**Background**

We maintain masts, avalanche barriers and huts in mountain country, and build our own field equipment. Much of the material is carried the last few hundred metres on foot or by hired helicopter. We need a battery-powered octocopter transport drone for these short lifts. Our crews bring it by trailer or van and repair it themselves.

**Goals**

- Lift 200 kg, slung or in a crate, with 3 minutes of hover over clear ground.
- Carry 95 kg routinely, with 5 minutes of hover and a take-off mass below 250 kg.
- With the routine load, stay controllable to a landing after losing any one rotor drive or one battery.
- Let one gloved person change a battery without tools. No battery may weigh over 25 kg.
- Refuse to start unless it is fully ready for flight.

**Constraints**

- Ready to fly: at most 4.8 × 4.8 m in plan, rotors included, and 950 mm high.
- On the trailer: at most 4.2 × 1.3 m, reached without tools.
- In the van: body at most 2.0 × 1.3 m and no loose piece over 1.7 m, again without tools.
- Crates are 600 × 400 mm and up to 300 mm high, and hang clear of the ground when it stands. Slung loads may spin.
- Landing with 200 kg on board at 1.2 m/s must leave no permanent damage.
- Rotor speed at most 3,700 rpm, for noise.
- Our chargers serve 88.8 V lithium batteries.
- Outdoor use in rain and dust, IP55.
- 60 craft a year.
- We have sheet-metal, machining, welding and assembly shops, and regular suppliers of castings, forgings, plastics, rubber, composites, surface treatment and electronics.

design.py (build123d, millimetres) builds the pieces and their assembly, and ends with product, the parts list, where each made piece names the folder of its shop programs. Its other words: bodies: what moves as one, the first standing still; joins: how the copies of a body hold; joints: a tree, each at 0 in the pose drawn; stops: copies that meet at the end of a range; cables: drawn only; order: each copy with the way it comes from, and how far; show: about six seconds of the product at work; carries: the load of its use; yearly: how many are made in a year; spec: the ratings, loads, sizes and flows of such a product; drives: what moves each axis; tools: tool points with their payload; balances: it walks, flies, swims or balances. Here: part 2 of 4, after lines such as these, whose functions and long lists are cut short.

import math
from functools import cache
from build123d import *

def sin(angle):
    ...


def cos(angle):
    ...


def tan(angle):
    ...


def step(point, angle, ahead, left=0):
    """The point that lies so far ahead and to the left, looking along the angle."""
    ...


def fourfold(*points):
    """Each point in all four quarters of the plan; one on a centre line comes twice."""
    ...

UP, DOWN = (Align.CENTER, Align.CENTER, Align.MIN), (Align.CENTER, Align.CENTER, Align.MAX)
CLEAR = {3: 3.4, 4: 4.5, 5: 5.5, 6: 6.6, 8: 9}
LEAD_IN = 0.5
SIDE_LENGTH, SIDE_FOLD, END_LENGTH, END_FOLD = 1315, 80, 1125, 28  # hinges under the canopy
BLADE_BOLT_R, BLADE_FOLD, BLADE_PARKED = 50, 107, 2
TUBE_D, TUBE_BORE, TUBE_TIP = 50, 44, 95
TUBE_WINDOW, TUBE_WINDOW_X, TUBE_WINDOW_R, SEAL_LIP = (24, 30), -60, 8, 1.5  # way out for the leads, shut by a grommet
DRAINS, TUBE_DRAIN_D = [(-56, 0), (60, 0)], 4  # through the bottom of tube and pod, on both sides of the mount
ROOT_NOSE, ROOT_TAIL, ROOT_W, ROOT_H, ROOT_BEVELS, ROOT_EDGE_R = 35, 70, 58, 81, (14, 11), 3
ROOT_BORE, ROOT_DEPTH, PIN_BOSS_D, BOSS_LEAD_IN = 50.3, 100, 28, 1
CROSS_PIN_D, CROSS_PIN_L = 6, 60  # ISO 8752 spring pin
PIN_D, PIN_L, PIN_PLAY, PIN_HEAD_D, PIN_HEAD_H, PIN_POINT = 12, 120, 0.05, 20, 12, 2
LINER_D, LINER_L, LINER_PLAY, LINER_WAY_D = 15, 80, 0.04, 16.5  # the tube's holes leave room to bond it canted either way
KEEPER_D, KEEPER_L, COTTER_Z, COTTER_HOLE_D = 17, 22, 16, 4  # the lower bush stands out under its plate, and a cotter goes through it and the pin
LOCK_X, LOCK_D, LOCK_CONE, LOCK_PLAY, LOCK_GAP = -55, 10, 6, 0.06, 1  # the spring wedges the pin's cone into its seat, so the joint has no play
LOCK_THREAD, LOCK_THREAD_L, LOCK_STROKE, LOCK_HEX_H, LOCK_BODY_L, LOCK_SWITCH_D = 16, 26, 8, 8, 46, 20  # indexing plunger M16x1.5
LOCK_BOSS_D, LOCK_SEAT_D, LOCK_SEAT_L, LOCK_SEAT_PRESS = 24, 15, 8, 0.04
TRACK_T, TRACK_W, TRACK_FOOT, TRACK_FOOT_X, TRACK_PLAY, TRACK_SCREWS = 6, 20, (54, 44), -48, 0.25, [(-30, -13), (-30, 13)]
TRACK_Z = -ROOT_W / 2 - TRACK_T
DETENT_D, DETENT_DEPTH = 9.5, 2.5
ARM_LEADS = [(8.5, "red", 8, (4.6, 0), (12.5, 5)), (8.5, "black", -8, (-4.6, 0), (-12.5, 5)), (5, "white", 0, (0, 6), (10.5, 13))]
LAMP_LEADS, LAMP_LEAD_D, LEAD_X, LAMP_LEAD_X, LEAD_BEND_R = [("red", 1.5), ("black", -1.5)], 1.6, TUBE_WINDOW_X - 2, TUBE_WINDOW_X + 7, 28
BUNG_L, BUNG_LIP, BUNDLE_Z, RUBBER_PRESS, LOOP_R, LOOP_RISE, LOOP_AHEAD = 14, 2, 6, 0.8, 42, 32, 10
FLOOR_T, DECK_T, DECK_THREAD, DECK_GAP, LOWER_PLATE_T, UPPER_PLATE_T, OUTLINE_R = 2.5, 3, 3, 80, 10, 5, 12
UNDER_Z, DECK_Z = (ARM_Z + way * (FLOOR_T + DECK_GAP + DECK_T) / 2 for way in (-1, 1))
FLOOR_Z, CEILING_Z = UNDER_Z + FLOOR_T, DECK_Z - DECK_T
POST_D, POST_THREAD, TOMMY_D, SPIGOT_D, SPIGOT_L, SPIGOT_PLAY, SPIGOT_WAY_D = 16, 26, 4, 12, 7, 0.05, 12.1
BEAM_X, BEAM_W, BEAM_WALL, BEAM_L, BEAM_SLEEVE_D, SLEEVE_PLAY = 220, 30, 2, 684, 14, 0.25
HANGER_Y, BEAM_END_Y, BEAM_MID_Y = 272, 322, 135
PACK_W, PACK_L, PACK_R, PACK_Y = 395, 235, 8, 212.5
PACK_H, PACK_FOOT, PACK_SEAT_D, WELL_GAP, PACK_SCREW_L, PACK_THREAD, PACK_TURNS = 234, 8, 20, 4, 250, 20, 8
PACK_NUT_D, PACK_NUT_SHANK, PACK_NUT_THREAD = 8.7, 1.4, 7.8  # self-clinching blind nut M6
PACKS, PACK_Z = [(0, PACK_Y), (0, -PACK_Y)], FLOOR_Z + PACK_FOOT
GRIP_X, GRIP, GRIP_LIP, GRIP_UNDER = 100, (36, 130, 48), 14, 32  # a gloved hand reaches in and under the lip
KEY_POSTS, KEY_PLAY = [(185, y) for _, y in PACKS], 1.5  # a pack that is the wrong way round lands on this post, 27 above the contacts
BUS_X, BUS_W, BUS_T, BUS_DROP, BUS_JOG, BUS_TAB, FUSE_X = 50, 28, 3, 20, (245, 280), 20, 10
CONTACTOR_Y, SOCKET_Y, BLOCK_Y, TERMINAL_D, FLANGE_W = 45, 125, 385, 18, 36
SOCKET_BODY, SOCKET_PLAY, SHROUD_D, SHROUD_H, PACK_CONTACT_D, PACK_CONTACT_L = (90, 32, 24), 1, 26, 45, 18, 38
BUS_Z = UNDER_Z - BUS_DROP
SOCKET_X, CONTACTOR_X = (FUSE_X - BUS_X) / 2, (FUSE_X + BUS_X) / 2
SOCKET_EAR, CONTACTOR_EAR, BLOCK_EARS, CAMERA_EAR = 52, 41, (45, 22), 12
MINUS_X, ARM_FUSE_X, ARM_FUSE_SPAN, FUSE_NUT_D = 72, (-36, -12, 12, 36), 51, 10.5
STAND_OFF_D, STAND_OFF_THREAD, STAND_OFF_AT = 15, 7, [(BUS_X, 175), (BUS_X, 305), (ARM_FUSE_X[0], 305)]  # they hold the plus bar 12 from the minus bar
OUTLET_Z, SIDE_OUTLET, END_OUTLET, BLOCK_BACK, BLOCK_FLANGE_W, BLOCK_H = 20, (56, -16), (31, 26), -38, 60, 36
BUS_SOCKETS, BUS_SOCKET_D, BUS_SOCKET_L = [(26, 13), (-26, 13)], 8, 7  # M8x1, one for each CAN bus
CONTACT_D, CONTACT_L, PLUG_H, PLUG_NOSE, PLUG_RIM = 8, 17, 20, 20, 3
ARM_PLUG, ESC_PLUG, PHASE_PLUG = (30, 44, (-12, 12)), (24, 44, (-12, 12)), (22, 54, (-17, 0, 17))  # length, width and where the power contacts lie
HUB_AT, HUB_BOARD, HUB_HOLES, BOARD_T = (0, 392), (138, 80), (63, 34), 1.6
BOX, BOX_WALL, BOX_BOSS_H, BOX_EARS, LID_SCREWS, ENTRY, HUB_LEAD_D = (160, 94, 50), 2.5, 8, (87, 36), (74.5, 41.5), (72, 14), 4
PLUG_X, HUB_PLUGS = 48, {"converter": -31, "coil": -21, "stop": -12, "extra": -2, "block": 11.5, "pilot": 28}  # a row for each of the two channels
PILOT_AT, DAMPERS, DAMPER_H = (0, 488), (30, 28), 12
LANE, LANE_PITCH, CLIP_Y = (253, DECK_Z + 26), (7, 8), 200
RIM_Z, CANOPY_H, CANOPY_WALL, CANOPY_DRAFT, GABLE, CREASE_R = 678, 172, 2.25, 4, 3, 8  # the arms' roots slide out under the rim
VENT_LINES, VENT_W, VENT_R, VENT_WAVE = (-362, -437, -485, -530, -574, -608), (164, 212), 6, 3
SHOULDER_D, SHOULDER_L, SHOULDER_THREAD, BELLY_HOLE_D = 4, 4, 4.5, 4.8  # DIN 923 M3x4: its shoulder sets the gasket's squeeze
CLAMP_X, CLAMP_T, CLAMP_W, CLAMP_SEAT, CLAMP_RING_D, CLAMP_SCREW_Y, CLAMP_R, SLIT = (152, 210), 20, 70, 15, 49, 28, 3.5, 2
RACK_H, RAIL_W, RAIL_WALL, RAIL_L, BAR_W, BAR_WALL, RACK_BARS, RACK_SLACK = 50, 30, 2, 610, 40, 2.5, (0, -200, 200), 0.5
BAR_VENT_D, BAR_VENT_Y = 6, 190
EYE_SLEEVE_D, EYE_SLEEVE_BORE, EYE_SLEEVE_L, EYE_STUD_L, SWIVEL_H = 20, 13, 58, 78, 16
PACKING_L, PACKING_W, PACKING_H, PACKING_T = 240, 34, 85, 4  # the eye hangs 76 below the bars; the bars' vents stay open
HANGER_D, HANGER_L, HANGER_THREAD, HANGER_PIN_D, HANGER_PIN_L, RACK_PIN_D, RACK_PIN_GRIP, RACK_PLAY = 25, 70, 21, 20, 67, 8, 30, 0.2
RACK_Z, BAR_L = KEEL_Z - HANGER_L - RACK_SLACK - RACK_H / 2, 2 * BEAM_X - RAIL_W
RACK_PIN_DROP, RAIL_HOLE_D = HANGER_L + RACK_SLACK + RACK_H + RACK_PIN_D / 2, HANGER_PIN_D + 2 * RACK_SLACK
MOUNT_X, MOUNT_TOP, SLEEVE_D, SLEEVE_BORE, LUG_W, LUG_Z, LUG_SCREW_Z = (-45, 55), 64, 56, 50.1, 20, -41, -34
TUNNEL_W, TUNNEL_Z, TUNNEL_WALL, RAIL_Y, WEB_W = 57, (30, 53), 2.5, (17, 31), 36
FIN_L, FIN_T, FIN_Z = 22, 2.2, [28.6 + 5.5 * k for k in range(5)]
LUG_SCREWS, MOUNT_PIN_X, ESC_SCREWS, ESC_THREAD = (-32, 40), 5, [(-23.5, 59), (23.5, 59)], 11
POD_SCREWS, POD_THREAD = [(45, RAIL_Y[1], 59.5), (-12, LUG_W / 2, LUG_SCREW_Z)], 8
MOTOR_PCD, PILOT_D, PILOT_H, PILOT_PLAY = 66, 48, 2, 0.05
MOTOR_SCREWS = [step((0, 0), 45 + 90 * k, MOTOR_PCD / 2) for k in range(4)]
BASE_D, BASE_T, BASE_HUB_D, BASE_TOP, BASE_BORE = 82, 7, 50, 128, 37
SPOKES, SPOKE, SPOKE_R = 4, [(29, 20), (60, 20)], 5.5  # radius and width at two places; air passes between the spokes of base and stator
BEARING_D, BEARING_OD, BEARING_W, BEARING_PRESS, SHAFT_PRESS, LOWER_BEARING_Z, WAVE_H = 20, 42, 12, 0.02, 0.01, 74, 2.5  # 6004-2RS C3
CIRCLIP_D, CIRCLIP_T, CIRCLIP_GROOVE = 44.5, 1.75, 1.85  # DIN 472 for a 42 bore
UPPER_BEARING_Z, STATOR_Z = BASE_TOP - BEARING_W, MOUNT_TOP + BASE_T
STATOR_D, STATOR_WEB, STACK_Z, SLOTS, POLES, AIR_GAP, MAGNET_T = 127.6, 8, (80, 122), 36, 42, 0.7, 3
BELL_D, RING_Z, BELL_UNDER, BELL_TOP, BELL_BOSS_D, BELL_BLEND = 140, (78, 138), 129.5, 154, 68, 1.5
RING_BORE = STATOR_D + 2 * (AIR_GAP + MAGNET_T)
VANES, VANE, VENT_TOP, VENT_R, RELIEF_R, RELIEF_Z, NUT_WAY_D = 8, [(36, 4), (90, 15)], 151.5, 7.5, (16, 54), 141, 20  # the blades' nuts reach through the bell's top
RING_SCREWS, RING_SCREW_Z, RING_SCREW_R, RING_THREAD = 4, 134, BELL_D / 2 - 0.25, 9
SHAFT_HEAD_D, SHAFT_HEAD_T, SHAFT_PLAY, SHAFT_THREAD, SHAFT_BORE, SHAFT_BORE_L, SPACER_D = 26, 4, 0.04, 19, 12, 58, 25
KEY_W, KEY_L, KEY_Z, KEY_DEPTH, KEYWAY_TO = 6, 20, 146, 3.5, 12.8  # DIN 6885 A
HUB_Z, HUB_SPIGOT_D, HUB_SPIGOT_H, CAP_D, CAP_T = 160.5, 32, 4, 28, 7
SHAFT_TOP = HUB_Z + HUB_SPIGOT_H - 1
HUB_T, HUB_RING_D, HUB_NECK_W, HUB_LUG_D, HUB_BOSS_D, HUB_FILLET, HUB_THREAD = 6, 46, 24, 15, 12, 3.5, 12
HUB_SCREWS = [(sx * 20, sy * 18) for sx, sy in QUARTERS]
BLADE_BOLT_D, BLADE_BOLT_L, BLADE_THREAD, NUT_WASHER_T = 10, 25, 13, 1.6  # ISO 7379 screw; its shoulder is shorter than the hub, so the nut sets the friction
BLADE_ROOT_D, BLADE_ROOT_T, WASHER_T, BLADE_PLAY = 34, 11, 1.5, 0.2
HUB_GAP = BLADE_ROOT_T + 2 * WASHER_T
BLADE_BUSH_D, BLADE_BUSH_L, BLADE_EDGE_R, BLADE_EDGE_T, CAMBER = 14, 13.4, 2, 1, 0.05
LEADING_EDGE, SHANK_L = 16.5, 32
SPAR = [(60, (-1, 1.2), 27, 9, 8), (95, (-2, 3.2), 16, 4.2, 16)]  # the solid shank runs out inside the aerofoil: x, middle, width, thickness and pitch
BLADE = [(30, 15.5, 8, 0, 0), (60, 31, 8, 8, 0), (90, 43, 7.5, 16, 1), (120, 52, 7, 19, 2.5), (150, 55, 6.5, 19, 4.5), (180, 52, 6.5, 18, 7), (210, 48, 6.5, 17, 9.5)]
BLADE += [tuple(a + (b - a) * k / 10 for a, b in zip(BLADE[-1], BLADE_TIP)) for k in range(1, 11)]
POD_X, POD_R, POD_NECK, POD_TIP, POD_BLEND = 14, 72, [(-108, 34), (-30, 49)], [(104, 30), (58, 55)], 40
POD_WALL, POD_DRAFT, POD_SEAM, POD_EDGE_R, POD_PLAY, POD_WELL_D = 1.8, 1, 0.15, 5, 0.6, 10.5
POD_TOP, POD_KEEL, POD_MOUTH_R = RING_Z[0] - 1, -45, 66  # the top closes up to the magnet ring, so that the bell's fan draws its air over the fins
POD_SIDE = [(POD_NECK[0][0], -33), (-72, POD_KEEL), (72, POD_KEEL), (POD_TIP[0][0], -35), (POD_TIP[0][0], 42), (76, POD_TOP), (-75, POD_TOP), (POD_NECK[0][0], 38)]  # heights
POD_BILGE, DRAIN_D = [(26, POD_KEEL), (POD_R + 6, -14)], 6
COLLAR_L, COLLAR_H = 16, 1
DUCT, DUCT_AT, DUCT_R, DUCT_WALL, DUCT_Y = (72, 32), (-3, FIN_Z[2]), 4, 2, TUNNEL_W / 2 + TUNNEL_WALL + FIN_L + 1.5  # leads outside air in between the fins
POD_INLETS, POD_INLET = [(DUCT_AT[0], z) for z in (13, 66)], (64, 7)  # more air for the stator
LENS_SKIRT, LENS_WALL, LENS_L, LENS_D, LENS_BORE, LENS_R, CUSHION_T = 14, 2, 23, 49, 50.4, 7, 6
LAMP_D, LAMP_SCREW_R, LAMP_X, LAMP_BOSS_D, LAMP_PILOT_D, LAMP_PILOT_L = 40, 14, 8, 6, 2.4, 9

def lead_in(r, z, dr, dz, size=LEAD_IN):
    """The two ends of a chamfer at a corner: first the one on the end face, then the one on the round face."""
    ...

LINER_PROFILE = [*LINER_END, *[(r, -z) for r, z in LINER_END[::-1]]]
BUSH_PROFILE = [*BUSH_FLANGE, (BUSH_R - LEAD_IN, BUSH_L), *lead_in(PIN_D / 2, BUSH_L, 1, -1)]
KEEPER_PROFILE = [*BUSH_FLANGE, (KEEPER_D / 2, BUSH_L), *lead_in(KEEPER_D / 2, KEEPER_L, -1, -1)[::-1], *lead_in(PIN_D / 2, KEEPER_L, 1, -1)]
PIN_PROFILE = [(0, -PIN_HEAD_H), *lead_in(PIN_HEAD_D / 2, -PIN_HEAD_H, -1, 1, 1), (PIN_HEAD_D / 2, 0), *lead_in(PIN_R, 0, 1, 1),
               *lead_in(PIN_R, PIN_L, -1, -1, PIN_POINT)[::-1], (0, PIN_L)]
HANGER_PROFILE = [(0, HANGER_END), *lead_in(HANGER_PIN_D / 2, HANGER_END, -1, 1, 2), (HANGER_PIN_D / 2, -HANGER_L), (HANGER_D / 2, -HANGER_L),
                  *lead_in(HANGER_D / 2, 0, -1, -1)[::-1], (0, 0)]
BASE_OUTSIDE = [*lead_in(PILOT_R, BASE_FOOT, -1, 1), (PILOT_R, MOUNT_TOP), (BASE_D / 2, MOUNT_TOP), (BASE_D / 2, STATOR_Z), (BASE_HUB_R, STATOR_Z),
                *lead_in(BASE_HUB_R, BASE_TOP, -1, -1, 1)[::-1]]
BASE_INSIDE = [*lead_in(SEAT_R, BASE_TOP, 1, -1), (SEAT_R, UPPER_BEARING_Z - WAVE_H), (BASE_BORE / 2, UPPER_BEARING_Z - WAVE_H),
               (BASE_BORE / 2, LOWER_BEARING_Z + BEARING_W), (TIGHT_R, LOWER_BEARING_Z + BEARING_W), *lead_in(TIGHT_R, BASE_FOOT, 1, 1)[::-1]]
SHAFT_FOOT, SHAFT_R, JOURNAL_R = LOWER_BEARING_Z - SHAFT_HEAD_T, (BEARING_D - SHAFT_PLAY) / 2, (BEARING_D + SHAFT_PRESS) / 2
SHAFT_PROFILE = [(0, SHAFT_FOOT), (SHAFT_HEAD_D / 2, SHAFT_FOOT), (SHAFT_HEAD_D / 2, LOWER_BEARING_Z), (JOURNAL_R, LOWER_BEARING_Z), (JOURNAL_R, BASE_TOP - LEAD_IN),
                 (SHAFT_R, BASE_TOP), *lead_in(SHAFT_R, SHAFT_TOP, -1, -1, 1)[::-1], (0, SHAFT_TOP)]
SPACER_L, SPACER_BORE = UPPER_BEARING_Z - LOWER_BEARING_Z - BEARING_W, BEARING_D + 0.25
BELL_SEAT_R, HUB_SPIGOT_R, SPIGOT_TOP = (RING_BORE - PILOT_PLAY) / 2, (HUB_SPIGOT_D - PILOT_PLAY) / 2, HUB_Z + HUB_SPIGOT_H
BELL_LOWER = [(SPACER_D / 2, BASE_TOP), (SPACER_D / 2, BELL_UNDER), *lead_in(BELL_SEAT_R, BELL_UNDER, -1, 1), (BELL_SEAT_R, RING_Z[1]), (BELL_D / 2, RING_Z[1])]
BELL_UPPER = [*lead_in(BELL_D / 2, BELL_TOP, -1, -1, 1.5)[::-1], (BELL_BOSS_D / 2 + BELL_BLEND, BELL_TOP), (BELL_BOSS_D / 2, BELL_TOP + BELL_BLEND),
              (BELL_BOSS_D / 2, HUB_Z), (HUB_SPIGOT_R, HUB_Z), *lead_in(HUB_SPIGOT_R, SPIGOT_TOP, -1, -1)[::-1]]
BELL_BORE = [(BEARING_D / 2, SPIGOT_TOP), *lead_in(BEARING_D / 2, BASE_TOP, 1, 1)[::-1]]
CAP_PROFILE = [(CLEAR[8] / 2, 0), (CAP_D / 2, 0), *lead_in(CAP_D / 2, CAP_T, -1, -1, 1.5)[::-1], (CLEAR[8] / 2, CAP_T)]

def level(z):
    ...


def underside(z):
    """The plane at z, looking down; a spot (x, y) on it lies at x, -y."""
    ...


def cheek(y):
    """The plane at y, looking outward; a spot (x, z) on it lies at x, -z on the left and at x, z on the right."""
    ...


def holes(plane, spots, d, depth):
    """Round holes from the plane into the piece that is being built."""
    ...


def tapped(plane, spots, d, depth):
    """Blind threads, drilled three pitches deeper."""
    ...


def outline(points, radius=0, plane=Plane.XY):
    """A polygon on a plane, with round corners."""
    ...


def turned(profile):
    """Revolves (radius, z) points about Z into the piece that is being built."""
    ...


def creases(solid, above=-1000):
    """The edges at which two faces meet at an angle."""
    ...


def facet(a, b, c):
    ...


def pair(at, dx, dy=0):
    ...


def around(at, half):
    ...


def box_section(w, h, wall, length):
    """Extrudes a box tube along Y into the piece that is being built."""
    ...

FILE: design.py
def make_rack_rail():
    with BuildPart() as rail:
        box_section(RAIL_W, RACK_H, RAIL_WALL, RAIL_L)
        holes(level(RACK_H / 2), pair((0, 0), 0, HANGER_Y), RAIL_HOLE_D, RACK_H)
    return rail.part


def make_rack_bar():
    """The rails close both ends. A hole in the underside near each end vents the bar while it is welded, and drains it after anodising and rain."""
    with BuildPart() as bar:
        box_section(BAR_W, RACK_H, BAR_WALL, BAR_L)
        holes(level(RACK_H / 2), [(0, 0)], EYE_SLEEVE_D + SLEEVE_PLAY, RACK_H)
        holes(underside(-RACK_H / 2), pair((0, 0), 0, BAR_VENT_Y), BAR_VENT_D, BAR_WALL)
    return bar.part


def make_eye_sleeve():
    """Welded through each bar, so that an eye's bolt can't crush it."""
    return make_ring(EYE_SLEEVE_D, EYE_SLEEVE_BORE, EYE_SLEEVE_L)


def make_packing_piece():
    """A strip bent into a stirrup. Welded under an outer bar by its two legs, it keeps a crate off the eye."""
    with BuildPart() as piece:
        with BuildSketch(Plane.XZ):
            RectangleRounded(PACKING_L, 2 * PACKING_H, 2 * PACKING_T)
            RectangleRounded(PACKING_L - 2 * PACKING_T, 2 * (PACKING_H - PACKING_T), PACKING_T, mode=Mode.SUBTRACT)
            Rectangle(PACKING_L, PACKING_H, align=(Align.CENTER, Align.MAX), mode=Mode.INTERSECT)
        extrude(amount=PACKING_W / 2, both=True)
    return piece.part


def make_rack_hanger():
    with BuildPart() as hanger:
        turned(HANGER_PROFILE)
        tapped(level(0), [(0, 0)], 8, HANGER_THREAD)
        holes(Plane.YZ.offset(HANGER_D / 2), [(0, -RACK_PIN_DROP)], RACK_PIN_D + RACK_PLAY, HANGER_D)
    return hanger.part


# ---- Arm
def root_sketch():
    return outline([(-ROOT_TAIL, -ROOT_W / 2), (ROOT_NOSE, -ROOT_W / 2), (ROOT_NOSE, ROOT_W / 2), (-ROOT_TAIL, ROOT_W / 2)], ROOT_EDGE_R)


def make_arm_root():
    """For transport an arm comes off without tools: its plug, its plunger, its cotter and its pivot pin are pulled, and it slides out along its own axis."""
    half, nose = ROOT_W / 2, Plane.YZ.offset(ROOT_NOSE)
    upper, lower = (half - bevel for bevel in ROOT_BEVELS)
    flank = [(lower, -half), (half, -lower), (half, upper), (upper, half)]
    with BuildPart() as root:
        extrude(root_sketch(), half, both=True)
        extrude(outline([*flank, *[(-y, z) for y, z in flank[::-1]]], plane=nose), -ROOT_NOSE - ROOT_TAIL, mode=Mode.INTERSECT)
        Cylinder(PIN_BOSS_D / 2, ROOT_H)
        by_height = root.edges().group_by(Axis.Z)
        chamfer(by_height[0] + by_height[-1], BOSS_LEAD_IN)
        with Locations((LOCK_X, 0, TRACK_Z)):
            Cylinder(LOCK_BOSS_D / 2, TRACK_T, align=UP)
        holes(nose, [(0, 0)], ROOT_BORE, ROOT_DEPTH)
        holes(nose, [(0, 0)], TUBE_BORE, ROOT_NOSE + ROOT_TAIL)
        holes(level(ROOT_H / 2), [(0, 0)], LINER_D, ROOT_H)
        holes(underside(TRACK_Z), [(LOCK_X, 0)], LOCK_SEAT_D, LOCK_SEAT_L)
        by_height = root.faces().filter_by(Plane.XY).sort_by(Axis.Z)
        ends = [*by_height[:2], by_height[-1], root.faces().sort_by(Axis.X)[-1]]
        chamfer([edge for face in ends for mouth in face.inner_wires() for edge in mouth.edges()], LEAD_IN)
        holes(underside(-half), TRACK_SCREWS, 5, half / 2)
    return root.part


def detent(fold):
    """Where the plunger stands on its track when the arm is folded."""
    return step((0, 0), -fold, LOCK_X)


def track_sketch(fold):
    """Lies flush round the lock's seat. The plunger rides on it while the arm swings, and springs home only into the seat, when the arm is open."""
    with BuildSketch() as track:
        with BuildLine(mode=Mode.PRIVATE):
            swing = CenterArc((0, 0), -LOCK_X, 180, -fold)
        SlotArc(swing, TRACK_W)
        with Locations((TRACK_FOOT_X, 0)):
            RectangleRounded(*TRACK_FOOT, 7)
        for spots, d in (([(LOCK_X, 0)], LOCK_BOSS_D + TRACK_PLAY), (TRACK_SCREWS, CLEAR[5])):
            with Locations(*spots):
                Circle(d / 2, mode=Mode.SUBTRACT)
    return track.sketch


def make_side_latch_track(fold=SIDE_FOLD):
    """A shallow blind detent latches the folded arm. There is one in each face: turned over, the track serves the opposite hand."""
    with BuildPart() as track:
        extrude(track_sketch(fold), TRACK_T)
        for z in (DETENT_DEPTH, TRACK_T):
            holes(level(z), [detent(fold)], DETENT_D, DETENT_DEPTH)
    return track.part


def make_end_latch_track():
    return make_side_latch_track(END_FOLD)


def make_pivot_liner():
    """Bonded through root and tube: it runs on the pivot pin, keys the tube, and keeps the pin off the leads."""
    with BuildPart() as liner:
        turned(LINER_PROFILE)
    return liner.part


def make_pivot_bush():
    with BuildPart() as bush:
        turned(BUSH_PROFILE)
    return bush.part


def make_keeper_bush():
    with BuildPart() as bush:
        turned(KEEPER_PROFILE)
        holes(Plane.YZ.offset(KEEPER_D / 2), [(0, COTTER_Z)], COTTER_HOLE_D, KEEPER_D)
    return bush.part


def make_pivot_pin():
    """Goes in from below until its head meets the keeper bush; the cotter then holds it up and keeps it from turning."""
    with BuildPart() as pin:
        turned(PIN_PROFILE)
        holes(Plane.YZ.offset(PIN_D / 2), [(0, KEEPER_L - COTTER_Z)], COTTER_HOLE_D, PIN_D)
    return pin.part


def make_tube(length):
    """Roll-wrapped carbon tube from 65 mm behind the hinge's axis, cut and drilled by its maker."""
    with BuildPart() as tube:
        with BuildSketch(Plane.YZ.offset(ROOT_NOSE - ROOT_DEPTH)):
            Circle(TUBE_D / 2)
            Circle(TUBE_BORE / 2, mode=Mode.SUBTRACT)
        extrude(amount=length + TUBE_TIP + ROOT_DEPTH - ROOT_NOSE)
        holes(level(TUBE_D / 2), [(0, 0)], LINER_WAY_D, TUBE_D)
        holes(Plane.XZ.offset(TUBE_D / 2), [(length + MOUNT_PIN_X, 0)], CROSS_PIN_D + 0.1, TUBE_D)
        holes(Plane.XY, [(length + x, y) for x, y in DRAINS], TUBE_DRAIN_D, TUBE_D / 2)
        with BuildSketch(), Locations((length + TUBE_WINDOW_X, 0)):
            RectangleRounded(*TUBE_WINDOW, TUBE_WINDOW_R)
        extrude(amount=TUBE_D, mode=Mode.SUBTRACT)
    return tube.part


# ---- Drive
def mount_sketch():
    """The extruded section: sleeve with its lug and stock to bore, finned tunnel for the controller, and two rails for the motor."""
    low, high, half = TUNNEL_Z[0] - TUNNEL_WALL, TUNNEL_Z[1] + TUNNEL_WALL, TUNNEL_W / 2 + TUNNEL_WALL
    with BuildSketch() as section:
        Circle(SLEEVE_D / 2)
        Rectangle(LUG_W, -LUG_Z, align=(Align.CENTER, Align.MAX))
        Rectangle(WEB_W, low, align=(Align.CENTER, Align.MIN))
        with Locations((0, low)):
            Rectangle(2 * half, high - low, align=(Align.CENTER, Align.MIN))
        with Locations(*[(0, z) for z in FIN_Z]):
            RectangleRounded(2 * (half + FIN_L), FIN_T, 0.8)
        with Locations(*pair((0, high), sum(RAIL_Y) / 2)):
            Rectangle(RAIL_Y[1] - RAIL_Y[0], MOUNT_TOP - high, align=(Align.CENTER, Align.MIN))
        Circle(TUBE_D / 2 - 0.5, mode=Mode.SUBTRACT)
        with Locations((0, sum(TUNNEL_Z) / 2)):
            RectangleRounded(TUNNEL_W, TUNNEL_Z[1] - TUNNEL_Z[0], 1, mode=Mode.SUBTRACT)
    return section.sketch


def make_motor_mount():
    with BuildPart() as mount:
        extrude(Plane.YZ.offset(MOUNT_X[0]) * mount_sketch(), MOUNT_X[1] - MOUNT_X[0], dir=(1, 0, 0))
        holes(Plane.YZ.offset(MOUNT_X[1]), [(0, 0)], SLEEVE_BORE, MOUNT_X[1] - MOUNT_X[0])
        chamfer([edge for edge in mount.faces().sort_by(Axis.X)[0].edges().filter_by(GeomType.CIRCLE) if abs(edge.radius - SLEEVE_BORE / 2) < 0.01], 2 * LEAD_IN)
        Box(2 * MOUNT_X[1], SLIT, -LUG_Z, align=DOWN, mode=Mode.SUBTRACT)
        holes(level(MOUNT_TOP), [(0, 0)], PILOT_D, PILOT_H + 1)
        holes(level(MOUNT_TOP), MOTOR_SCREWS, 6, MOUNT_TOP - TUNNEL_Z[1])
        tapped(Plane((MOUNT_X[0], 0, 0), x_dir=(0, -1, 0), z_dir=(-1, 0, 0)), ESC_SCREWS, 4, ESC_THREAD)
        rail, lug = POD_SCREWS
        for side in (1, -1):
            tapped(cheek(side * rail[1]), [(rail[0], -side * rail[2])], 4, POD_THREAD)
        holes(cheek(-lug[1]), [(lug[0], lug[2])], 4, LUG_W)
        holes(Plane.XZ.offset(LUG_W / 2), [(x, LUG_SCREW_Z) for x in LUG_SCREWS], 5, LUG_W)
        holes(Plane.XZ.offset(LUG_W / 2), [(x, LUG_SCREW_Z) for x in LUG_SCREWS], CLEAR[5], LUG_W / 2)
        holes(Plane.XZ.offset(SLEEVE_D / 2), [(MOUNT_PIN_X, 0)], CROSS_PIN_D, SLEEVE_D)
    return mount.part


def gap_sketch(count, rib, radius):
    """The room between two of so many ribs, about the X axis; a rib is given by its radius and width at two places."""
    side = [step((0, 0), 180 / count, r, -width / 2) for r, width in rib]
    return outline([*side, *[(x, -y) for x, y in side[::-1]]], radius)


def make_motor_base():
    """The lower bearing is pressed in with retaining compound, and lies between a shoulder and a circlip when the motor is hot."""
    with BuildPart() as base:
        turned([*BASE_OUTSIDE, *BASE_INSIDE])
        holes(level(LOWER_BEARING_Z), [(0, 0)], CIRCLIP_D, CIRCLIP_GROOVE)
        with BuildSketch(level(MOUNT_TOP)), PolarLocations(0, SPOKES):
            add(gap_sketch(SPOKES, SPOKE, SPOKE_R))
        extrude(amount=BASE_T, mode=Mode.SUBTRACT)
        holes(level(STATOR_Z), MOTOR_SCREWS, CLEAR[6], BASE_T)
    return base.part


def make_rotor_shaft():
    with BuildPart() as shaft:
        turned(SHAFT_PROFILE)
        tapped(level(SHAFT_TOP), [(0, 0)], 8, SHAFT_THREAD)
        holes(underside(SHAFT_FOOT), [(0, 0)], SHAFT_BORE, SHAFT_BORE_L)
        with BuildSketch(Plane.YZ.offset(BEARING_D / 2 - KEY_DEPTH)), Locations((0, KEY_Z)):
            SlotOverall(KEY_L, KEY_W, rotation=90)
        extrude(amount=KEY_W, mode=Mode.SUBTRACT)
    return shaft.part


def make_ring(outside, bore, thick):
    with BuildPart() as ring:
        with BuildSketch():
            Circle(outside / 2)
            Circle(bore / 2, mode=Mode.SUBTRACT)
        extrude(amount=thick)
    return ring.part


def make_bearing_spacer():
    return make_ring(SPACER_D, SPACER_BORE, SPACER_L)


RING_SCREW_AT = [Rot(0, 0, 180 / VANES + 360 * k / RING_SCREWS) * Pos(RING_SCREW_R, 0, RING_SCREW_Z) * Rot(0, 90, 0) for k in range(RING_SCREWS)]


def make_rotor_bell():
    """Carries the magnet ring and the propeller; its vanes fan 0.03 m3/s at 3,000 rpm over the controller's fins, through the stator's slots and core, and out all round its rim.
    Bell and ring are balanced together to G2.5."""
    with BuildPart() as bell:
        turned([*BELL_LOWER, *BELL_UPPER, *BELL_BORE])
        with BuildSketch(level(VENT_TOP)), PolarLocations(0, VANES):
            add(gap_sketch(VANES, VANE, VENT_R))
        extrude(amount=BASE_TOP - VENT_TOP, mode=Mode.SUBTRACT)
        with Locations((0, 0, BASE_TOP)):
            add(make_ring(2 * RELIEF_R[1], 2 * RELIEF_R[0], RELIEF_Z - BASE_TOP), mode=Mode.SUBTRACT)
        for at in RING_SCREW_AT:
            tapped(Plane(at).offset(BELL_SEAT_R - RING_SCREW_R), [(0, 0)], 4, RING_THREAD)
        tapped(level(HUB_Z), HUB_SCREWS, 6, HUB_THREAD)
        holes(level(BELL_TOP), pair((0, 0), BLADE_BOLT_R), NUT_WAY_D, BELL_TOP - VENT_TOP)
        with Locations((0, 0, BASE_TOP)):
            Box(KEYWAY_TO, KEY_W, SPIGOT_TOP - BASE_TOP, align=(Align.MIN, Align.CENTER, Align.MIN), mode=Mode.SUBTRACT)
    return bell.part


def make_shaft_cap():
    with BuildPart() as cap:
        turned(CAP_PROFILE)
    return cap.part


def hub_sketch(grow=0):
    with BuildSketch() as hub:
        Circle(HUB_RING_D / 2 + grow)
        Rectangle(2 * BLADE_BOLT_R, HUB_NECK_W + 2 * grow)
        with Locations(*pair((0, 0), BLADE_BOLT_R)):
            Circle(BLADE_ROOT_D / 2 + grow)
        with Locations(*HUB_SCREWS):
            Circle(HUB_LUG_D / 2 + grow)
        if grow < HUB_FILLET:
            fillet([v for v in hub.vertices() if abs(v.Y) > 1 and abs(abs(v.Y) - HUB_SCREWS[0][1]) > 0.01], HUB_FILLET - grow)
    return hub.sketch


def make_hub_plate():
    """Two of these, boss to boss, hold the blades; the bosses also stop them when folded."""
    with BuildPart() as plate:
        extrude(hub_sketch(), HUB_T)
        with Locations(*HUB_SCREWS):
            Cylinder(HUB_BOSS_D / 2, HUB_T + HUB_GAP / 2, align=UP)
        holes(level(HUB_T + HUB_GAP / 2), HUB_SCREWS, CLEAR[6], HUB_T + HUB_GAP / 2)
        holes(level(HUB_T), [(0, 0)], HUB_SPIGOT_D, HUB_T)
        holes(level(HUB_T), pair((0, 0), BLADE_BOLT_R), BLADE_BOLT_D, HUB_T)
        chamfer([e for e in plate.edges().filter_by(GeomType.CIRCLE) if round(2 * e.radius, 2) in (HUB_SPIGOT_D, BLADE_BOLT_D)], LEAD_IN)
    return plate.part


def washer_sketch():
    with BuildSketch() as washer:
        Circle(BLADE_ROOT_D / 2 - 0.5)
        Circle(BLADE_BUSH_D / 2 + BLADE_PLAY, mode=Mode.SUBTRACT)
    return washer.sketch


def make_friction_washer():
    with BuildPart() as washer:
        extrude(washer_sketch(), WASHER_T)
    return washer.part


def camber_point(x, trailing, pitch, rise, along):
    """A point of a station's mean line; along is 0 at the leading and 1 at the trailing edge."""
    chord = LEADING_EDGE + trailing
    y = LEADING_EDGE - along * chord
    return Vector(x, y, rise + y * tan(pitch) + 4 * CAMBER * chord * along * (1 - along) * min(pitch / 10, 1))


def aerofoil(x, trailing, thick, pitch, rise):
    """One station's curve, from the trailing edge over the top to the leading edge, and back underneath."""
    points = []
    for k in range(-6, 7):
        along = (k / 6) ** 2
        half = k / 6 * (1.3 * (1 - along) * (thick - BLADE_EDGE_T / 1.7) + BLADE_EDGE_T / 2)
        points.append(camber_point(x, trailing, pitch, rise, along) - (0, 0, half))
    return Edge.make_spline(points, parameters=list(range(13)))


def blade_root():
    """The solid eye and shank. A bonded steel bush takes the bolt and centres the friction washers."""
    with BuildPart() as root:
        with BuildSketch():
            Circle(BLADE_ROOT_D / 2)
            Rectangle(SHANK_L, BLADE_ROOT_D, align=(Align.MIN, Align.CENTER))
        extrude(amount=BLADE_ROOT_T / 2, both=True)
        fillet([edge for edge in root.edges() if abs(edge.center().Z) > 1 and edge.center().X < SHANK_L - 1], BLADE_EDGE_R)
        for x, middle, width, thick, pitch in [(SHANK_L, (0, 0), BLADE_ROOT_D, BLADE_ROOT_T, 0), *SPAR]:
            with BuildSketch(Plane.YZ.offset(x)), Locations(middle):
                RectangleRounded(width, thick, BLADE_EDGE_R, rotation=pitch)
        loft(ruled=True)
        Cylinder(BLADE_BUSH_D / 2, BLADE_BUSH_L)
        Cylinder((BLADE_BOLT_D + BLADE_PLAY) / 2, BLADE_BUSH_L, mode=Mode.SUBTRACT)
    return root.part


@cache
def make_blade_anticlockwise():
    """Carbon laminate, bought in balanced pairs. Two give 287 N at 2,500 rpm and 16 N m, 407 N at 2,980 rpm and 23 N m, and 628 N at 3,700 rpm and 35 N m."""
    stations = [Wire([curve, Edge.make_line(curve @ 1, curve @ 0)]) for curve in (aerofoil(*row) for row in BLADE)]
    with BuildPart() as blade:
        add(blade_root())
        add(Solid.make_loft(stations))
    return blade.part


def make_blade_clockwise():
    with BuildPart() as blade:
        add(mirror(make_blade_anticlockwise(), Plane.XZ, mode=Mode.PRIVATE))
    return blade.part

def pod_plan(inset):
    with BuildSketch() as plan:
        with Locations((POD_X / 2, 0)):
            SlotCenterToCenter(POD_X, 2 * POD_R)
        for side in (POD_NECK, POD_TIP):
            add(outline([*side, *[(x, -y) for x, y in side[::-1]]]))
        fillet([v for v in plan.vertices() if POD_TIP[0][1] + 5 < abs(v.Y) < POD_R - 1], POD_BLEND)
        if inset:
            offset(amount=-inset, kind=Kind.INTERSECTION)
    return plan.sketch


@cache
def pod_body(inset):
    """The left half of the pod as a solid, inset from its skin."""
    with BuildPart() as body:
        with BuildSketch(Plane.XZ):
            add(outline(POD_SIDE))
            if inset:
                offset(amount=-inset, kind=Kind.INTERSECTION)
        extrude(amount=-POD_R - 1, taper=POD_DRAFT)
        extrude(pod_plan(inset), 2 * POD_TOP, both=True, mode=Mode.INTERSECT)
        split(bisect_by=facet((0, *POD_BILGE[0]), (1, *POD_BILGE[0]), (0, *POD_BILGE[1])).offset(inset), keep=Keep.TOP)
        split(bisect_by=cheek(POD_SEAM), keep=Keep.TOP)
        fillet([edge for edge in creases(body.part) if edge.center().Y > 1], POD_EDGE_R - inset)
    return body.part


def pod_skin(inset):
    """The same with the collar that stands proud round its neck."""
    with BuildPart() as skin:
        add(pod_body(inset - COLLAR_H))
        split(bisect_by=Plane((POD_NECK[0][0] + COLLAR_L - inset, 0, 0), z_dir=(cos(POD_DRAFT), sin(POD_DRAFT), 0)), keep=Keep.BOTTOM)
        add(pod_body(inset))
    return skin.part


def pod_duct(wall):
    """The duct from the flank to the fins' tips: its bore, which runs on into the pod, or with a wall its outside."""
    with BuildPart() as duct:
        with BuildSketch(cheek(POD_R + 1)), Locations((DUCT_AT[0], -DUCT_AT[1])):
            RectangleRounded(*[size + 2 * wall for size in DUCT], DUCT_R + wall)
        extrude(amount=DUCT_Y - POD_R - 1 - (0 if wall else POD_WALL), taper=POD_DRAFT if wall else -POD_DRAFT)
    return duct.part


def pod_wells(wall):
    """The wells in which the two screws sit, down to the mount: their bores, or with a wall their outsides. The lower one is open to the keel, and drains."""
    with BuildPart() as wells:
        for x, y, z in POD_SCREWS:
            with BuildSketch(cheek(y + POD_WALL - wall)), Locations((x, -z)):
                Circle(POD_WELL_D / 2 + wall)
                if z < 0:
                    Rectangle(POD_WELL_D + 2 * wall, 2 * POD_WELL_D, align=(Align.CENTER, Align.MIN))
            extrude(amount=POD_R, taper=-POD_DRAFT)
    return wells.part


def pod_openings():
    """The notches for tube and lens, the mouth under the motor, two drains, the air inlets and the screw holes."""
    with BuildPart() as openings:
        Cylinder((TUBE_D + POD_PLAY) / 2, 4 * POD_R, rotation=(0, 90, 0))
        with Locations((0, 0, POD_TOP)):
            Cylinder(POD_MOUTH_R, 2 * POD_EDGE_R)
        with Locations(*DRAINS):
            Cylinder(DRAIN_D / 2, POD_R, align=DOWN)
        with BuildSketch(cheek(POD_R + 1)), Locations(*[(x, -z) for x, z in POD_INLETS]):
            SlotOverall(*POD_INLET)
        extrude(amount=-POD_R / 4, taper=-POD_DRAFT)
        for x, y, z in POD_SCREWS:
            with Locations(cheek(y) * Pos(x, -z)):
                Cylinder(CLEAR[4] / 2, POD_WALL, align=UP)
    return openings.part


@cache
def make_pod_left():
    """Two shells close round the finished drive, and come off without touching the motor."""
    with BuildPart() as room:
        add(pod_skin(POD_WALL))
        add([pod_wells(POD_WALL), pod_duct(DUCT_WALL)], mode=Mode.SUBTRACT)
    with BuildPart() as shell:
        add(pod_skin(0))
        add([room.part, pod_wells(0), pod_duct(0), pod_openings()], mode=Mode.SUBTRACT)
    return shell.part


def make_pod_right():
    with BuildPart() as shell:
        add(mirror(make_pod_left(), Plane.XZ, mode=Mode.PRIVATE))
    return shell.part


def lens_body(inset):
    """The lamp's cap about Z. Its skirt slides over the tube, and a cushion presses its shoulder on the pod's shells."""
    skirt, dome = LENS_BORE / 2 + LENS_WALL - inset, LENS_D / 2 - inset
    with BuildPart() as body:
        turned([(0, -LENS_SKIRT), (skirt + LENS_SKIRT * tan(0.8), -LENS_SKIRT), (skirt, LENS_WALL - inset), (dome, LENS_WALL - inset),
                (dome - LENS_L * tan(4), LENS_L - inset), (0, LENS_L - inset)])
        fillet(body.edges().filter_by(GeomType.CIRCLE).sort_by(Axis.Z)[-1], LENS_R - inset)
    return body.part


def lens_room():
    with BuildPart() as room:
        add(lens_body(LENS_WALL))
        with BuildSketch(level(LAMP_X + BOARD_T)), Locations(*pair((0, 0), LAMP_SCREW_R)):
            Circle(LAMP_BOSS_D / 2)
        extrude(amount=LENS_L, taper=-0.7, mode=Mode.SUBTRACT)
        with BuildSketch(level(LAMP_X + BOARD_T)), Locations(*pair((0, 0), LAMP_SCREW_R)):
            Circle(LAMP_PILOT_D / 2)
        extrude(amount=LAMP_PILOT_L, taper=0.6)
    return room.part


def make_lamp_lens():
    with BuildPart() as lens:
        add(lens_body(0))
        add(lens_room(), mode=Mode.SUBTRACT)
    return lens.part


def make_lamp_board():
    with BuildPart() as board:
        Cylinder(LAMP_D / 2, BOARD_T, align=UP)
        holes(level(BOARD_T), pair((0, 0), LAMP_SCREW_R), 3.2, BOARD_T)
    return board.part


# ---- Bought parts, to their makers' outside sizes
HEADS = {"cap": {3: (5.5, 3), 4: (7, 4), 5: (8.5, 5), 6: (10, 6), 8: (13, 8)}, "button": {3: (5.7, 1.65), 4: (7.6, 2.2), 5: (9.5, 2.75), 8: (14, 4.4)},
         "flanged": {4: (9.4, 2.2), 8: (17.8, 4.4)}, "pan": {2.9: (5.5, 2.4)}}
KEYS = {2.9: 2, 3: 2, 4: 2.5, 5: 4, 6: 5, 8: 5}


def hexagon(plane, flats, height, mode=Mode.ADD):
    with BuildSketch(plane) as section:
        RegularPolygon(flats / 2, 6, major_radius=False)
    extrude(section.sketch, height, mode=mode)


def make_screw(head, d, length):
    across, high = HEADS[head][d]
    crown = [(across / 2, high - d / 10), (across / 2 - d / 10, high)] if head == "cap" else [(across / 2, high / 4), (0.75 * d, 0.7 * high), (0.45 * d, high)]
    with BuildPart() as screw:
        turned([(0, -length), *lead_in(d / 2, -length, -1, 1), (d / 2, 0), (across / 2, 0), *crown, (0, high)])
        hexagon(level(high), KEYS[d], -0.55 * high, Mode.SUBTRACT)
    return screw.part


def make_shoulder_screw():
    end, r = -BLADE_BOLT_L - BLADE_THREAD, BLADE_BOLT_D / 2 - 0.02
    with BuildPart() as screw:
        turned([(0, end), (4, end), (4, -BLADE_BOLT_L), (r, -BLADE_BOLT_L), (r, 0), (8, 0), (8, 6.2), (7.2, 7), (0, 7)])
        hexagon(level(7), 5, -4, Mode.SUBTRACT)
    return screw.part


def make_belly_screw():
    end, r = -SHOULDER_L - SHOULDER_THREAD, DECK_THREAD / 2
    with BuildPart() as screw:
        turned([(0, end), (r, end), (r, -SHOULDER_L), (SHOULDER_D / 2, -SHOULDER_L), (SHOULDER_D / 2, 0), (3.5, 0), (3.5, 1.4), (3.1, 1.8), (0, 1.8)])
        with Locations((0, 0, 1.8)):
            Box(8, 0.8, 0.9, align=DOWN, mode=Mode.SUBTRACT)
    return screw.part


def make_nut(d, flats, high, collar=0):
    with BuildPart() as nut:
        hexagon(Plane.XY, flats, high)
        Cylinder(flats / 2 - 0.5, high + collar, align=UP)
        holes(level(high + collar), [(0, 0)], d, high + collar)
    return nut.part


def make_clinch_nut(d, shank_d, across, high, shank_l=0.9):
    with BuildPart() as nut:
        turned([(d / 2, -shank_l), (shank_d / 2, -shank_l), (shank_d / 2, 0), (across / 2, 0), (across / 2, high), (d / 2, high)])
    return nut.part


def make_pack_nut():
    """Closed at its end, so that no water gets past it into the belly."""
    with BuildPart() as nut:
        turned([(0, -PACK_NUT_SHANK), (PACK_NUT_D / 2, -PACK_NUT_SHANK), (PACK_NUT_D / 2, 0), (5.5, 0), (5.5, 5), (3.9, 5), (3.9, 12.7), (0, 12.7)])
        tapped(underside(-PACK_NUT_SHANK), [(0, 0)], 6, PACK_NUT_THREAD)
    return nut.part


def make_damper():
    """A waisted gel bobbin with an M3 stud below and an M3 hole above. Four hold the flight controller at 21 Hz, under the rotors' 30 to 125."""
    with BuildPart() as damper:
        turned([(0, 0), (5, 0), (5, 1.5), (2.5, 4), (5, DAMPER_H - 5), (5, DAMPER_H), (0, DAMPER_H)])
        Cylinder(1.5, 5, align=DOWN)
        holes(level(DAMPER_H), [(0, 0)], 3, 5)
    return damper.part


def make_circlip():
    with BuildPart() as clip:
        add(make_ring(CIRCLIP_D, CIRCLIP_D - 8, CIRCLIP_T))
        Box(CIRCLIP_D, 10, CIRCLIP_T, align=(Align.MIN, Align.CENTER, Align.MIN), mode=Mode.SUBTRACT)
    return clip.part


def make_key():
    with BuildPart() as key:
        with BuildSketch(Plane.YZ):
            SlotOverall(KEY_L, KEY_W, rotation=90)
        extrude(amount=KEY_W)
    return key.part


def make_stator():
    """Its carrier has four spokes, and between them windows with cooling fins."""
    core, tips = STATOR_D / 2 - 18, STATOR_D / 2 - 2
    middle, stack, inside = sum(STACK_Z) / 2, STACK_Z[1] - STACK_Z[0], core - 5
    with BuildPart() as stator:
        turned([(BASE_HUB_D / 2, STATOR_Z), (core, STATOR_Z), (core, STACK_Z[1]), (inside, STACK_Z[1]), (inside, STATOR_Z + STATOR_WEB), (BASE_HUB_D / 2, STATOR_Z + STATOR_WEB)])
        with BuildSketch(level(STATOR_Z)):
            with PolarLocations(0, SPOKES):
                add(gap_sketch(SPOKES, SPOKE, SPOKE_R))
            Circle(inside, mode=Mode.INTERSECT)
        extrude(amount=STATOR_WEB, mode=Mode.SUBTRACT)
        with BuildSketch(level(STACK_Z[0])), PolarLocations(0, SPOKES), PolarLocations(inside - 4, 9, -30, 60, endpoint=True):
            Rectangle(10, 1.2)
        extrude(amount=stack)
        with BuildSketch(level(STACK_Z[0])):
            with PolarLocations(tips + 1, SLOTS):
                Rectangle(2, 9)
            with PolarLocations((core + tips) / 2, SLOTS):
                Rectangle(tips - core + 2, 4)
            Circle(STATOR_D / 2, mode=Mode.INTERSECT)
        extrude(amount=stack)
        with Locations((0, 0, middle)), PolarLocations((core + tips) / 2 + 0.5, SLOTS):
            Box(tips - core - 3, 7.6, stack + 9)
        holes(level(STATOR_Z + STATOR_WEB), MOTOR_SCREWS, CLEAR[6], STATOR_WEB)
    return stator.part


def make_magnet_ring():
    with BuildPart() as ring:
        with Locations((0, 0, RING_Z[0])):
            add(make_ring(BELL_D, RING_BORE, RING_Z[1] - RING_Z[0]))
        with Locations((0, 0, sum(STACK_Z) / 2)), PolarLocations(RING_BORE / 2 - MAGNET_T, POLES):
            Box(MAGNET_T + 0.5, 8, STACK_Z[1] - STACK_Z[0], align=(Align.MIN, Align.CENTER, Align.CENTER))
        for at in RING_SCREW_AT:
            holes(Plane(at).offset(1), [(0, 0)], 8, 1)
            holes(Plane(at), [(0, 0)], CLEAR[4], 3)
    return ring.part


ESC_PLAY, ESC_EAR_T, PHASE_X = 0.3, 3, 57
ESC_X, ESC_Z = (MOUNT_X[0] - ESC_EAR_T, MOUNT_X[1]), sum(TUNNEL_Z) / 2
ESC_PLUG_AT, PHASE_PLUG_AT = Pos(ESC_X[0], 0, ESC_Z) * Rot(0, 0, 180), Pos(ESC_X[1], 0, ESC_Z)


def make_speed_controller():
    """Lies in the mount's tunnel in heat-sink paste. With the pod off, two plugs and two screws free it, and it slides out along the tube."""
    with BuildPart() as esc:
        with Locations((sum(ESC_X) / 2, 0, ESC_Z)):
            Box(ESC_X[1] - ESC_X[0], TUNNEL_W - 2 * ESC_PLAY, TUNNEL_Z[1] - TUNNEL_Z[0] - 2 * ESC_PLAY)
        chamfer(esc.edges().filter_by(Axis.X) + esc.edges().group_by(Axis.X)[-1], 1)
        with BuildSketch(Plane.YZ.offset(ESC_X[0])):
            with Locations(*[(y, z - 5) for y, z in ESC_SCREWS]):
                RectangleRounded(9, 19, 3)
            with Locations(*ESC_SCREWS):
                Circle(CLEAR[4] / 2, mode=Mode.SUBTRACT)
        extrude(amount=ESC_EAR_T)
        add([ESC_PLUG_AT * make_plug(*ESC_PLUG), PHASE_PLUG_AT * make_plug(*PHASE_PLUG)], mode=Mode.SUBTRACT)
    return esc.part


LOCK_R = (LOCK_D - LOCK_PLAY) / 2


def make_lock_body():
    with BuildPart() as body:
        Cylinder(LOCK_THREAD / 2, LOCK_THREAD_L, align=DOWN)
        hexagon(level(-LOCK_THREAD_L), 19, -LOCK_HEX_H)
        with Locations((0, 0, -LOCK_BODY_L)):
            Cylinder(LOCK_SWITCH_D / 2, LOCK_BODY_L - LOCK_THREAD_L - LOCK_HEX_H, align=UP)
        holes(Plane.XY, [(0, 0)], LOCK_D, LOCK_BODY_L)
    return body.part


def make_lock_pin():
    knob, tip = [(0, -20), (12, -20), (15.5, -17), (15.5, -13), (8, -8), (8, 0)], LOCK_R - (LOCK_STROKE - LOCK_GAP - LEAD_IN) * tan(LOCK_CONE)
    with BuildPart() as pin:
        turned([*[(x, z - LOCK_BODY_L) for x, z in knob], (LOCK_R, -LOCK_BODY_L), (LOCK_R, LOCK_GAP), *lead_in(tip, LOCK_STROKE, -1, -1)[::-1], (0, LOCK_STROKE)])
    return pin.part


def make_lock_seat():
    outside = (LOCK_SEAT_D + LOCK_SEAT_PRESS) / 2
    with BuildPart() as seat:
        turned([(LOCK_R - LEAD_IN * tan(LOCK_CONE), LEAD_IN), (LOCK_R + LEAD_IN, 0), (outside, 0), *lead_in(outside, LOCK_SEAT_L, -1, -1)[::-1],
                (LOCK_R - LOCK_SEAT_L * tan(LOCK_CONE), LOCK_SEAT_L)])
    return seat.part


def make_lead_bung():
    """Shuts the arm's root and grips the three leads, which are laid in through slits; the slits are left out"""
    with BuildPart() as bung:
        with BuildSketch(Plane.YZ):
            Circle((TUBE_BORE + RUBBER_PRESS) / 2)
        extrude(amount=BUNG_L)
        with BuildSketch(Plane.YZ):
            Circle(TUBE_BORE / 2 + BUNG_LIP)
        extrude(amount=-BUNG_LIP)
        for d, _, _, (y, z), _ in ARM_LEADS:
            holes(Plane.YZ.offset(BUNG_L), [(y, BUNDLE_Z + z)], d, BUNG_L + BUNG_LIP)
    return bung.part


def make_window_grommet():
    """Shuts the tube's window, with a lip on each side of the wall, and keeps the leads off its cut edge, which conducts."""
    outside, inside = TUBE_D / 2, TUBE_BORE / 2
    with BuildPart() as grommet:
        with BuildSketch(), Locations((TUBE_WINDOW_X, 0)):
            RectangleRounded(*[size + 2 * SEAL_LIP for size in TUBE_WINDOW], TUBE_WINDOW_R + SEAL_LIP)
        extrude(amount=TUBE_D)
        with BuildSketch(Plane.YZ):
            Circle(outside + SEAL_LIP)
            Circle(inside - SEAL_LIP, mode=Mode.SUBTRACT)
        extrude(amount=2 * TUBE_WINDOW_X, mode=Mode.INTERSECT)
        add(Pos(-END_LENGTH, 0, 0) * make_tube(END_LENGTH), mode=Mode.SUBTRACT)
        for d, _, y, _, _ in ARM_LEADS:
            holes(level(TUBE_D), [(LEAD_X, y)], d, TUBE_D)
        holes(level(TUBE_D), [(LAMP_LEAD_X, y) for _, y in LAMP_LEADS], LAMP_LEAD_D, TUBE_D)
    return grommet.part


def make_cable_clip():
    """A self-adhesive foot on the deck's edge, and a loop round the leads beside it."""
    centre = (LANE[0] - BEAM_X, LANE[1] - DECK_Z)
    with BuildPart() as clip:
        Box(25, 25, 2, align=UP)
        with BuildSketch(Plane.XZ):
            add(outline([(2, 1), (10, 1), centre]))
            with Locations(centre):
                Circle(15)
                Circle(13.5, mode=Mode.SUBTRACT)
        extrude(amount=4, both=True)
    return clip.part


def make_pack():
    """Two banks of cells in a ribbed case, with an undercut grip in each, a tube for the screw between them, and a keyway in one side."""
    with BuildPart() as pack:
        with BuildSketch():
            RectangleRounded(PACK_W, PACK_L, PACK_R)
        extrude(amount=PACK_H)
        chamfer(pack.edges().group_by(Axis.Z)[-1] + pack.edges().group_by(Axis.Z)[0], 3)
        with Locations((0, 0, PACK_H)):
            with Locations((16, 0)):
                Box(11, PACK_L, 24, align=DOWN, mode=Mode.SUBTRACT)
            with Locations(*[(x, 0) for x in (-165, -135, -62, -20, 50, 70, 135, 165)]):
                Box(3, PACK_L, 5, align=DOWN, mode=Mode.SUBTRACT)
            with Locations(*pair((0, 0), PACK_W / 2)):
                Box(20, PACK_L, 24, align=DOWN, mode=Mode.SUBTRACT)
        with BuildSketch(level(PACK_H)), Locations(*pair((0, 0), GRIP_X)):
            RectangleRounded(*GRIP[:2], 8)
        extrude(amount=-GRIP[2], mode=Mode.SUBTRACT)
        with BuildSketch(level(PACK_H - GRIP_LIP)), Locations(*pair((0, 0), GRIP_X - GRIP_UNDER / 2)):
            RectangleRounded(GRIP[0] + GRIP_UNDER, GRIP[1], 8)
        extrude(amount=GRIP_LIP - GRIP[2], mode=Mode.SUBTRACT)
        with BuildSketch(), Locations((PACK_W / 2, 0)):
            SlotCenterToCenter(PACK_W - 2 * KEY_POSTS[0][0], POST_D + 2 * KEY_PLAY)
        extrude(amount=DECK_GAP, mode=Mode.SUBTRACT)
        with BuildSketch(level(PACK_H)), Locations(*fourfold((176, 104), (42, 104))):
            RectangleRounded(16, 12, 2)
        extrude(amount=-5, mode=Mode.SUBTRACT)
        holes(level(PACK_H), [(0, 0)], CLEAR[8], PACK_H)
        with Locations(*pair((SOCKET_X, 0), 0, PACK_Y - SOCKET_Y)):
            Box(*[size + 2 * SOCKET_PLAY for size in SOCKET_BODY], align=UP, mode=Mode.SUBTRACT)
            with Locations(*pair((0, 0), SOCKET_X + BUS_X)):
                Cylinder(SHROUD_D / 2, SHROUD_H + 3, align=UP, mode=Mode.SUBTRACT)
    return pack.part


def make_pack_screw():
    """Runs down through the pack and draws it onto its seat and four feet."""
    with BuildPart() as screw:
        with BuildSketch():
            SlotOverall(78, 20, rotation=90)
        extrude(amount=RIM_Z + CANOPY_H - PACK_Z - PACK_H)
        chamfer(screw.edges().group_by(Axis.Z)[-1], 2)
        turned([(0, -PACK_SCREW_L), *lead_in(3, -PACK_SCREW_L, -1, 1, 1), (3, PACK_THREAD - PACK_SCREW_L), (4, PACK_THREAD + 1 - PACK_SCREW_L), (4, 0), (0, 0)])
    return screw.part


def terminals(spread, ear):
    """A sealed flange on the deck with two M4 holes, and two M8 terminal posts down to the busbars."""
    with BuildSketch() as flange:
        RectangleRounded(2 * ear + 12, FLANGE_W, 4)
    extrude(flange.sketch, 7)
    with Locations(*pair((0, 0), spread)):
        Cylinder(TERMINAL_D / 2, FLOOR_Z - BUS_Z, align=DOWN)
    holes(underside(BUS_Z - FLOOR_Z), pair((0, 0), spread), 8, 15)
    holes(underside(0), pair((0, 0), ear), 4, 7)


def make_pack_socket():
    """Its two contacts lie deep in shrouds, round an insulating peg that keeps a finger out. Either socket bears the whole hover current."""
    contacts = pair((0, 0), SOCKET_X + BUS_X)
    with BuildPart() as socket:
        terminals(SOCKET_X + BUS_X, SOCKET_EAR)
        Box(*SOCKET_BODY[:2], PACK_FOOT + SOCKET_BODY[2], align=UP)
        with Locations(*contacts):
            Cylinder(SHROUD_D / 2, PACK_FOOT + SHROUD_H, align=UP)
        chamfer(socket.edges().group_by(Axis.Z)[-1], 1)
        with BuildSketch(level(PACK_FOOT + SHROUD_H)), Locations(*contacts):
            Circle(PACK_CONTACT_D / 2)
            Circle(2, mode=Mode.SUBTRACT)
        extrude(amount=-PACK_CONTACT_L, mode=Mode.SUBTRACT)
    return socket.part


CONTACTOR_H = 52


def make_contactor():
    with BuildPart() as contactor:
        terminals(BUS_X - CONTACTOR_X, CONTACTOR_EAR)
        Cylinder(32, CONTACTOR_H, align=UP)
        fillet(contactor.edges().group_by(Axis.Z)[-1], 4)
    return contactor.part


BLOCK_POSTS = [(pair((0, 0), MINUS_X), BUS_Z - FLOOR_Z), ([(x, 0) for x in ARM_FUSE_X], BUS_Z - BUS_T - FLOOR_Z)]
OUTLETS = [Location((way * x, y, OUTLET_Z), (0, 0, turn)) for (x, y), turns in ((SIDE_OUTLET, (0, 180)), (END_OUTLET, (90, 90))) for way, turn in zip((1, -1), turns)]


def make_plug(length, width, contacts):
    """Its nose, behind the origin, holds the power contacts, is keyed by a bevel and has a latch on top; the signal pins between them are left out"""
    half, high = width / 2 - PLUG_RIM, PLUG_H / 2 - PLUG_RIM
    with BuildPart() as plug:
        Box(length, width, PLUG_H, align=(Align.MIN, Align.CENTER, Align.CENTER))
        fillet(plug.edges().filter_by(Axis.X), 4)
        extrude(outline([(-half, -high), (half, -high), (half, high - 3), (half - 3, high), (-half, high)], plane=Plane.YZ), -PLUG_NOSE)
        extrude(outline([(1 - PLUG_NOSE, high), (5 - PLUG_NOSE, high), (5 - PLUG_NOSE, high + 0.5)], plane=Plane.XZ), 3, both=True)
        holes(Plane.YZ.offset(CONTACT_L - PLUG_NOSE), [(y, 0) for y in contacts], CONTACT_D, CONTACT_L)
    return plug.part


def make_outlet_block():
    """Each socket has a plus post of its own, for its fuse. A minus post at each end lets the one block serve nose and tail.
    Each CAN bus runs through it and has a socket on top."""
    with BuildPart() as block:
        with BuildSketch():
            RectangleRounded(2 * (MINUS_X + TERMINAL_D), BLOCK_FLANGE_W, 4)
        extrude(amount=7)
        with Locations((0, BLOCK_BACK)):
            Box(2 * SIDE_OUTLET[0], END_OUTLET[1] - BLOCK_BACK, BLOCK_H, align=(Align.CENTER, Align.MIN, Align.MIN))
        for posts, end in BLOCK_POSTS:
            with Locations(*posts):
                Cylinder(TERMINAL_D / 2, -end, align=DOWN)
            holes(underside(end), posts, 8, 15)
        holes(underside(0), around((0, 0), BLOCK_EARS), 4, 7)
        holes(level(BLOCK_H), BUS_SOCKETS, BUS_SOCKET_D, BUS_SOCKET_L)
        with Locations(*OUTLETS):
            add(make_plug(*ARM_PLUG), mode=Mode.SUBTRACT)
    return block.part


def make_bus_terminator():
    with BuildPart() as plug:
        turned([(0, 1 - BUS_SOCKET_L), *lead_in(BUS_SOCKET_D / 2, 1 - BUS_SOCKET_L, -1, 1), (BUS_SOCKET_D / 2, 0), (5, 0), (5, 22), (4, 24), (0, 24)])
    return plug.part


def make_stand_off():
    with BuildPart() as insulator:
        hexagon(Plane.XY, STAND_OFF_D, BUS_DROP)
        for end in (underside(0), level(BUS_DROP)):
            holes(end, [(0, 0)], 4, STAND_OFF_THREAD)
    return insulator.part


def make_fuse(span, blade_w, body):
    with BuildPart() as fuse:
        with BuildSketch():
            SlotCenterToCenter(span, blade_w, rotation=90)
        extrude(amount=-BUS_T)
        with Locations((0, 0, -BUS_T / 2)):
            Box(*body)
        holes(Plane.XY, pair((0, 0), 0, span / 2), CLEAR[8], BUS_T)
    return fuse.part


def make_hub_box():
    """A gasketed box with screw ears, four bosses for the board, and a slot in each end for a cable entry."""
    with BuildPart() as box:
        with BuildSketch():
            RectangleRounded(*BOX[:2], 5)
        extrude(amount=BOX[2])
        with BuildSketch(level(BOX_WALL)):
            RectangleRounded(*[size - 2 * BOX_WALL for size in BOX[:2]], 2.5)
            with Locations(*around((0, 0), LID_SCREWS)):
                Circle(4.5, mode=Mode.SUBTRACT)
        extrude(amount=BOX[2], mode=Mode.SUBTRACT)
        with Locations(*around((0, 0), HUB_HOLES)):
            Cylinder(3.5, BOX_BOSS_H, align=UP)
        with BuildSketch(), Locations(*around((0, 0), BOX_EARS)):
            RectangleRounded(16, 12, 3)
        extrude(amount=EAR_T)
        with Locations((0, 0, BOX[2])):
            Box(BOX[0], *ENTRY, align=DOWN, mode=Mode.SUBTRACT)
        holes(level(EAR_T), around((0, 0), BOX_EARS), CLEAR[3], EAR_T)
        holes(level(BOX_BOSS_H), around((0, 0), HUB_HOLES), 3, 6)
        holes(level(BOX[2]), around((0, 0), LID_SCREWS), 3, 6)
    return box.part


def make_hub_lid():
    with BuildPart() as lid:
        with BuildSketch():
            RectangleRounded(*BOX[:2], 5)
        extrude(amount=BOX_WALL)
        holes(level(BOX_WALL), around((0, 0), LID_SCREWS), CLEAR[3], BOX_WALL)
    return lid.part


def make_cable_entry():
    """A slit rubber block that straddles the box's wall; the lid squeezes it into its slot and round six leads."""
    with BuildPart() as entry:
        with Locations((0, 0, -ENTRY[1] / 2)):
            Box(2 * (BOX_WALL + 1), ENTRY[0], 8)
            Box(BOX_WALL, ENTRY[0], 8, mode=Mode.SUBTRACT)
        with BuildSketch(Plane.YZ):
            Rectangle(ENTRY[0] + RUBBER_PRESS, ENTRY[1] + RUBBER_PRESS)
            with Locations(*[(y, 0) for y in HUB_PLUGS.values()]):
                Circle(HUB_LEAD_D / 2, mode=Mode.SUBTRACT)
        extrude(amount=BOX_WALL + 1, both=True)
    return entry.part


ANTENNA_STUD = 16


def make_antenna():
    """Hangs under the nose, below the metal of the frame; its coax leaves through the stud."""
    with BuildPart() as antenna:
        turned([(0, -110), (3, -110), (4.5, -107), (5, -22), (8, -16), (8, 0), (4, 0), (4, ANTENNA_STUD), (0, ANTENNA_STUD)])
    return antenna.part
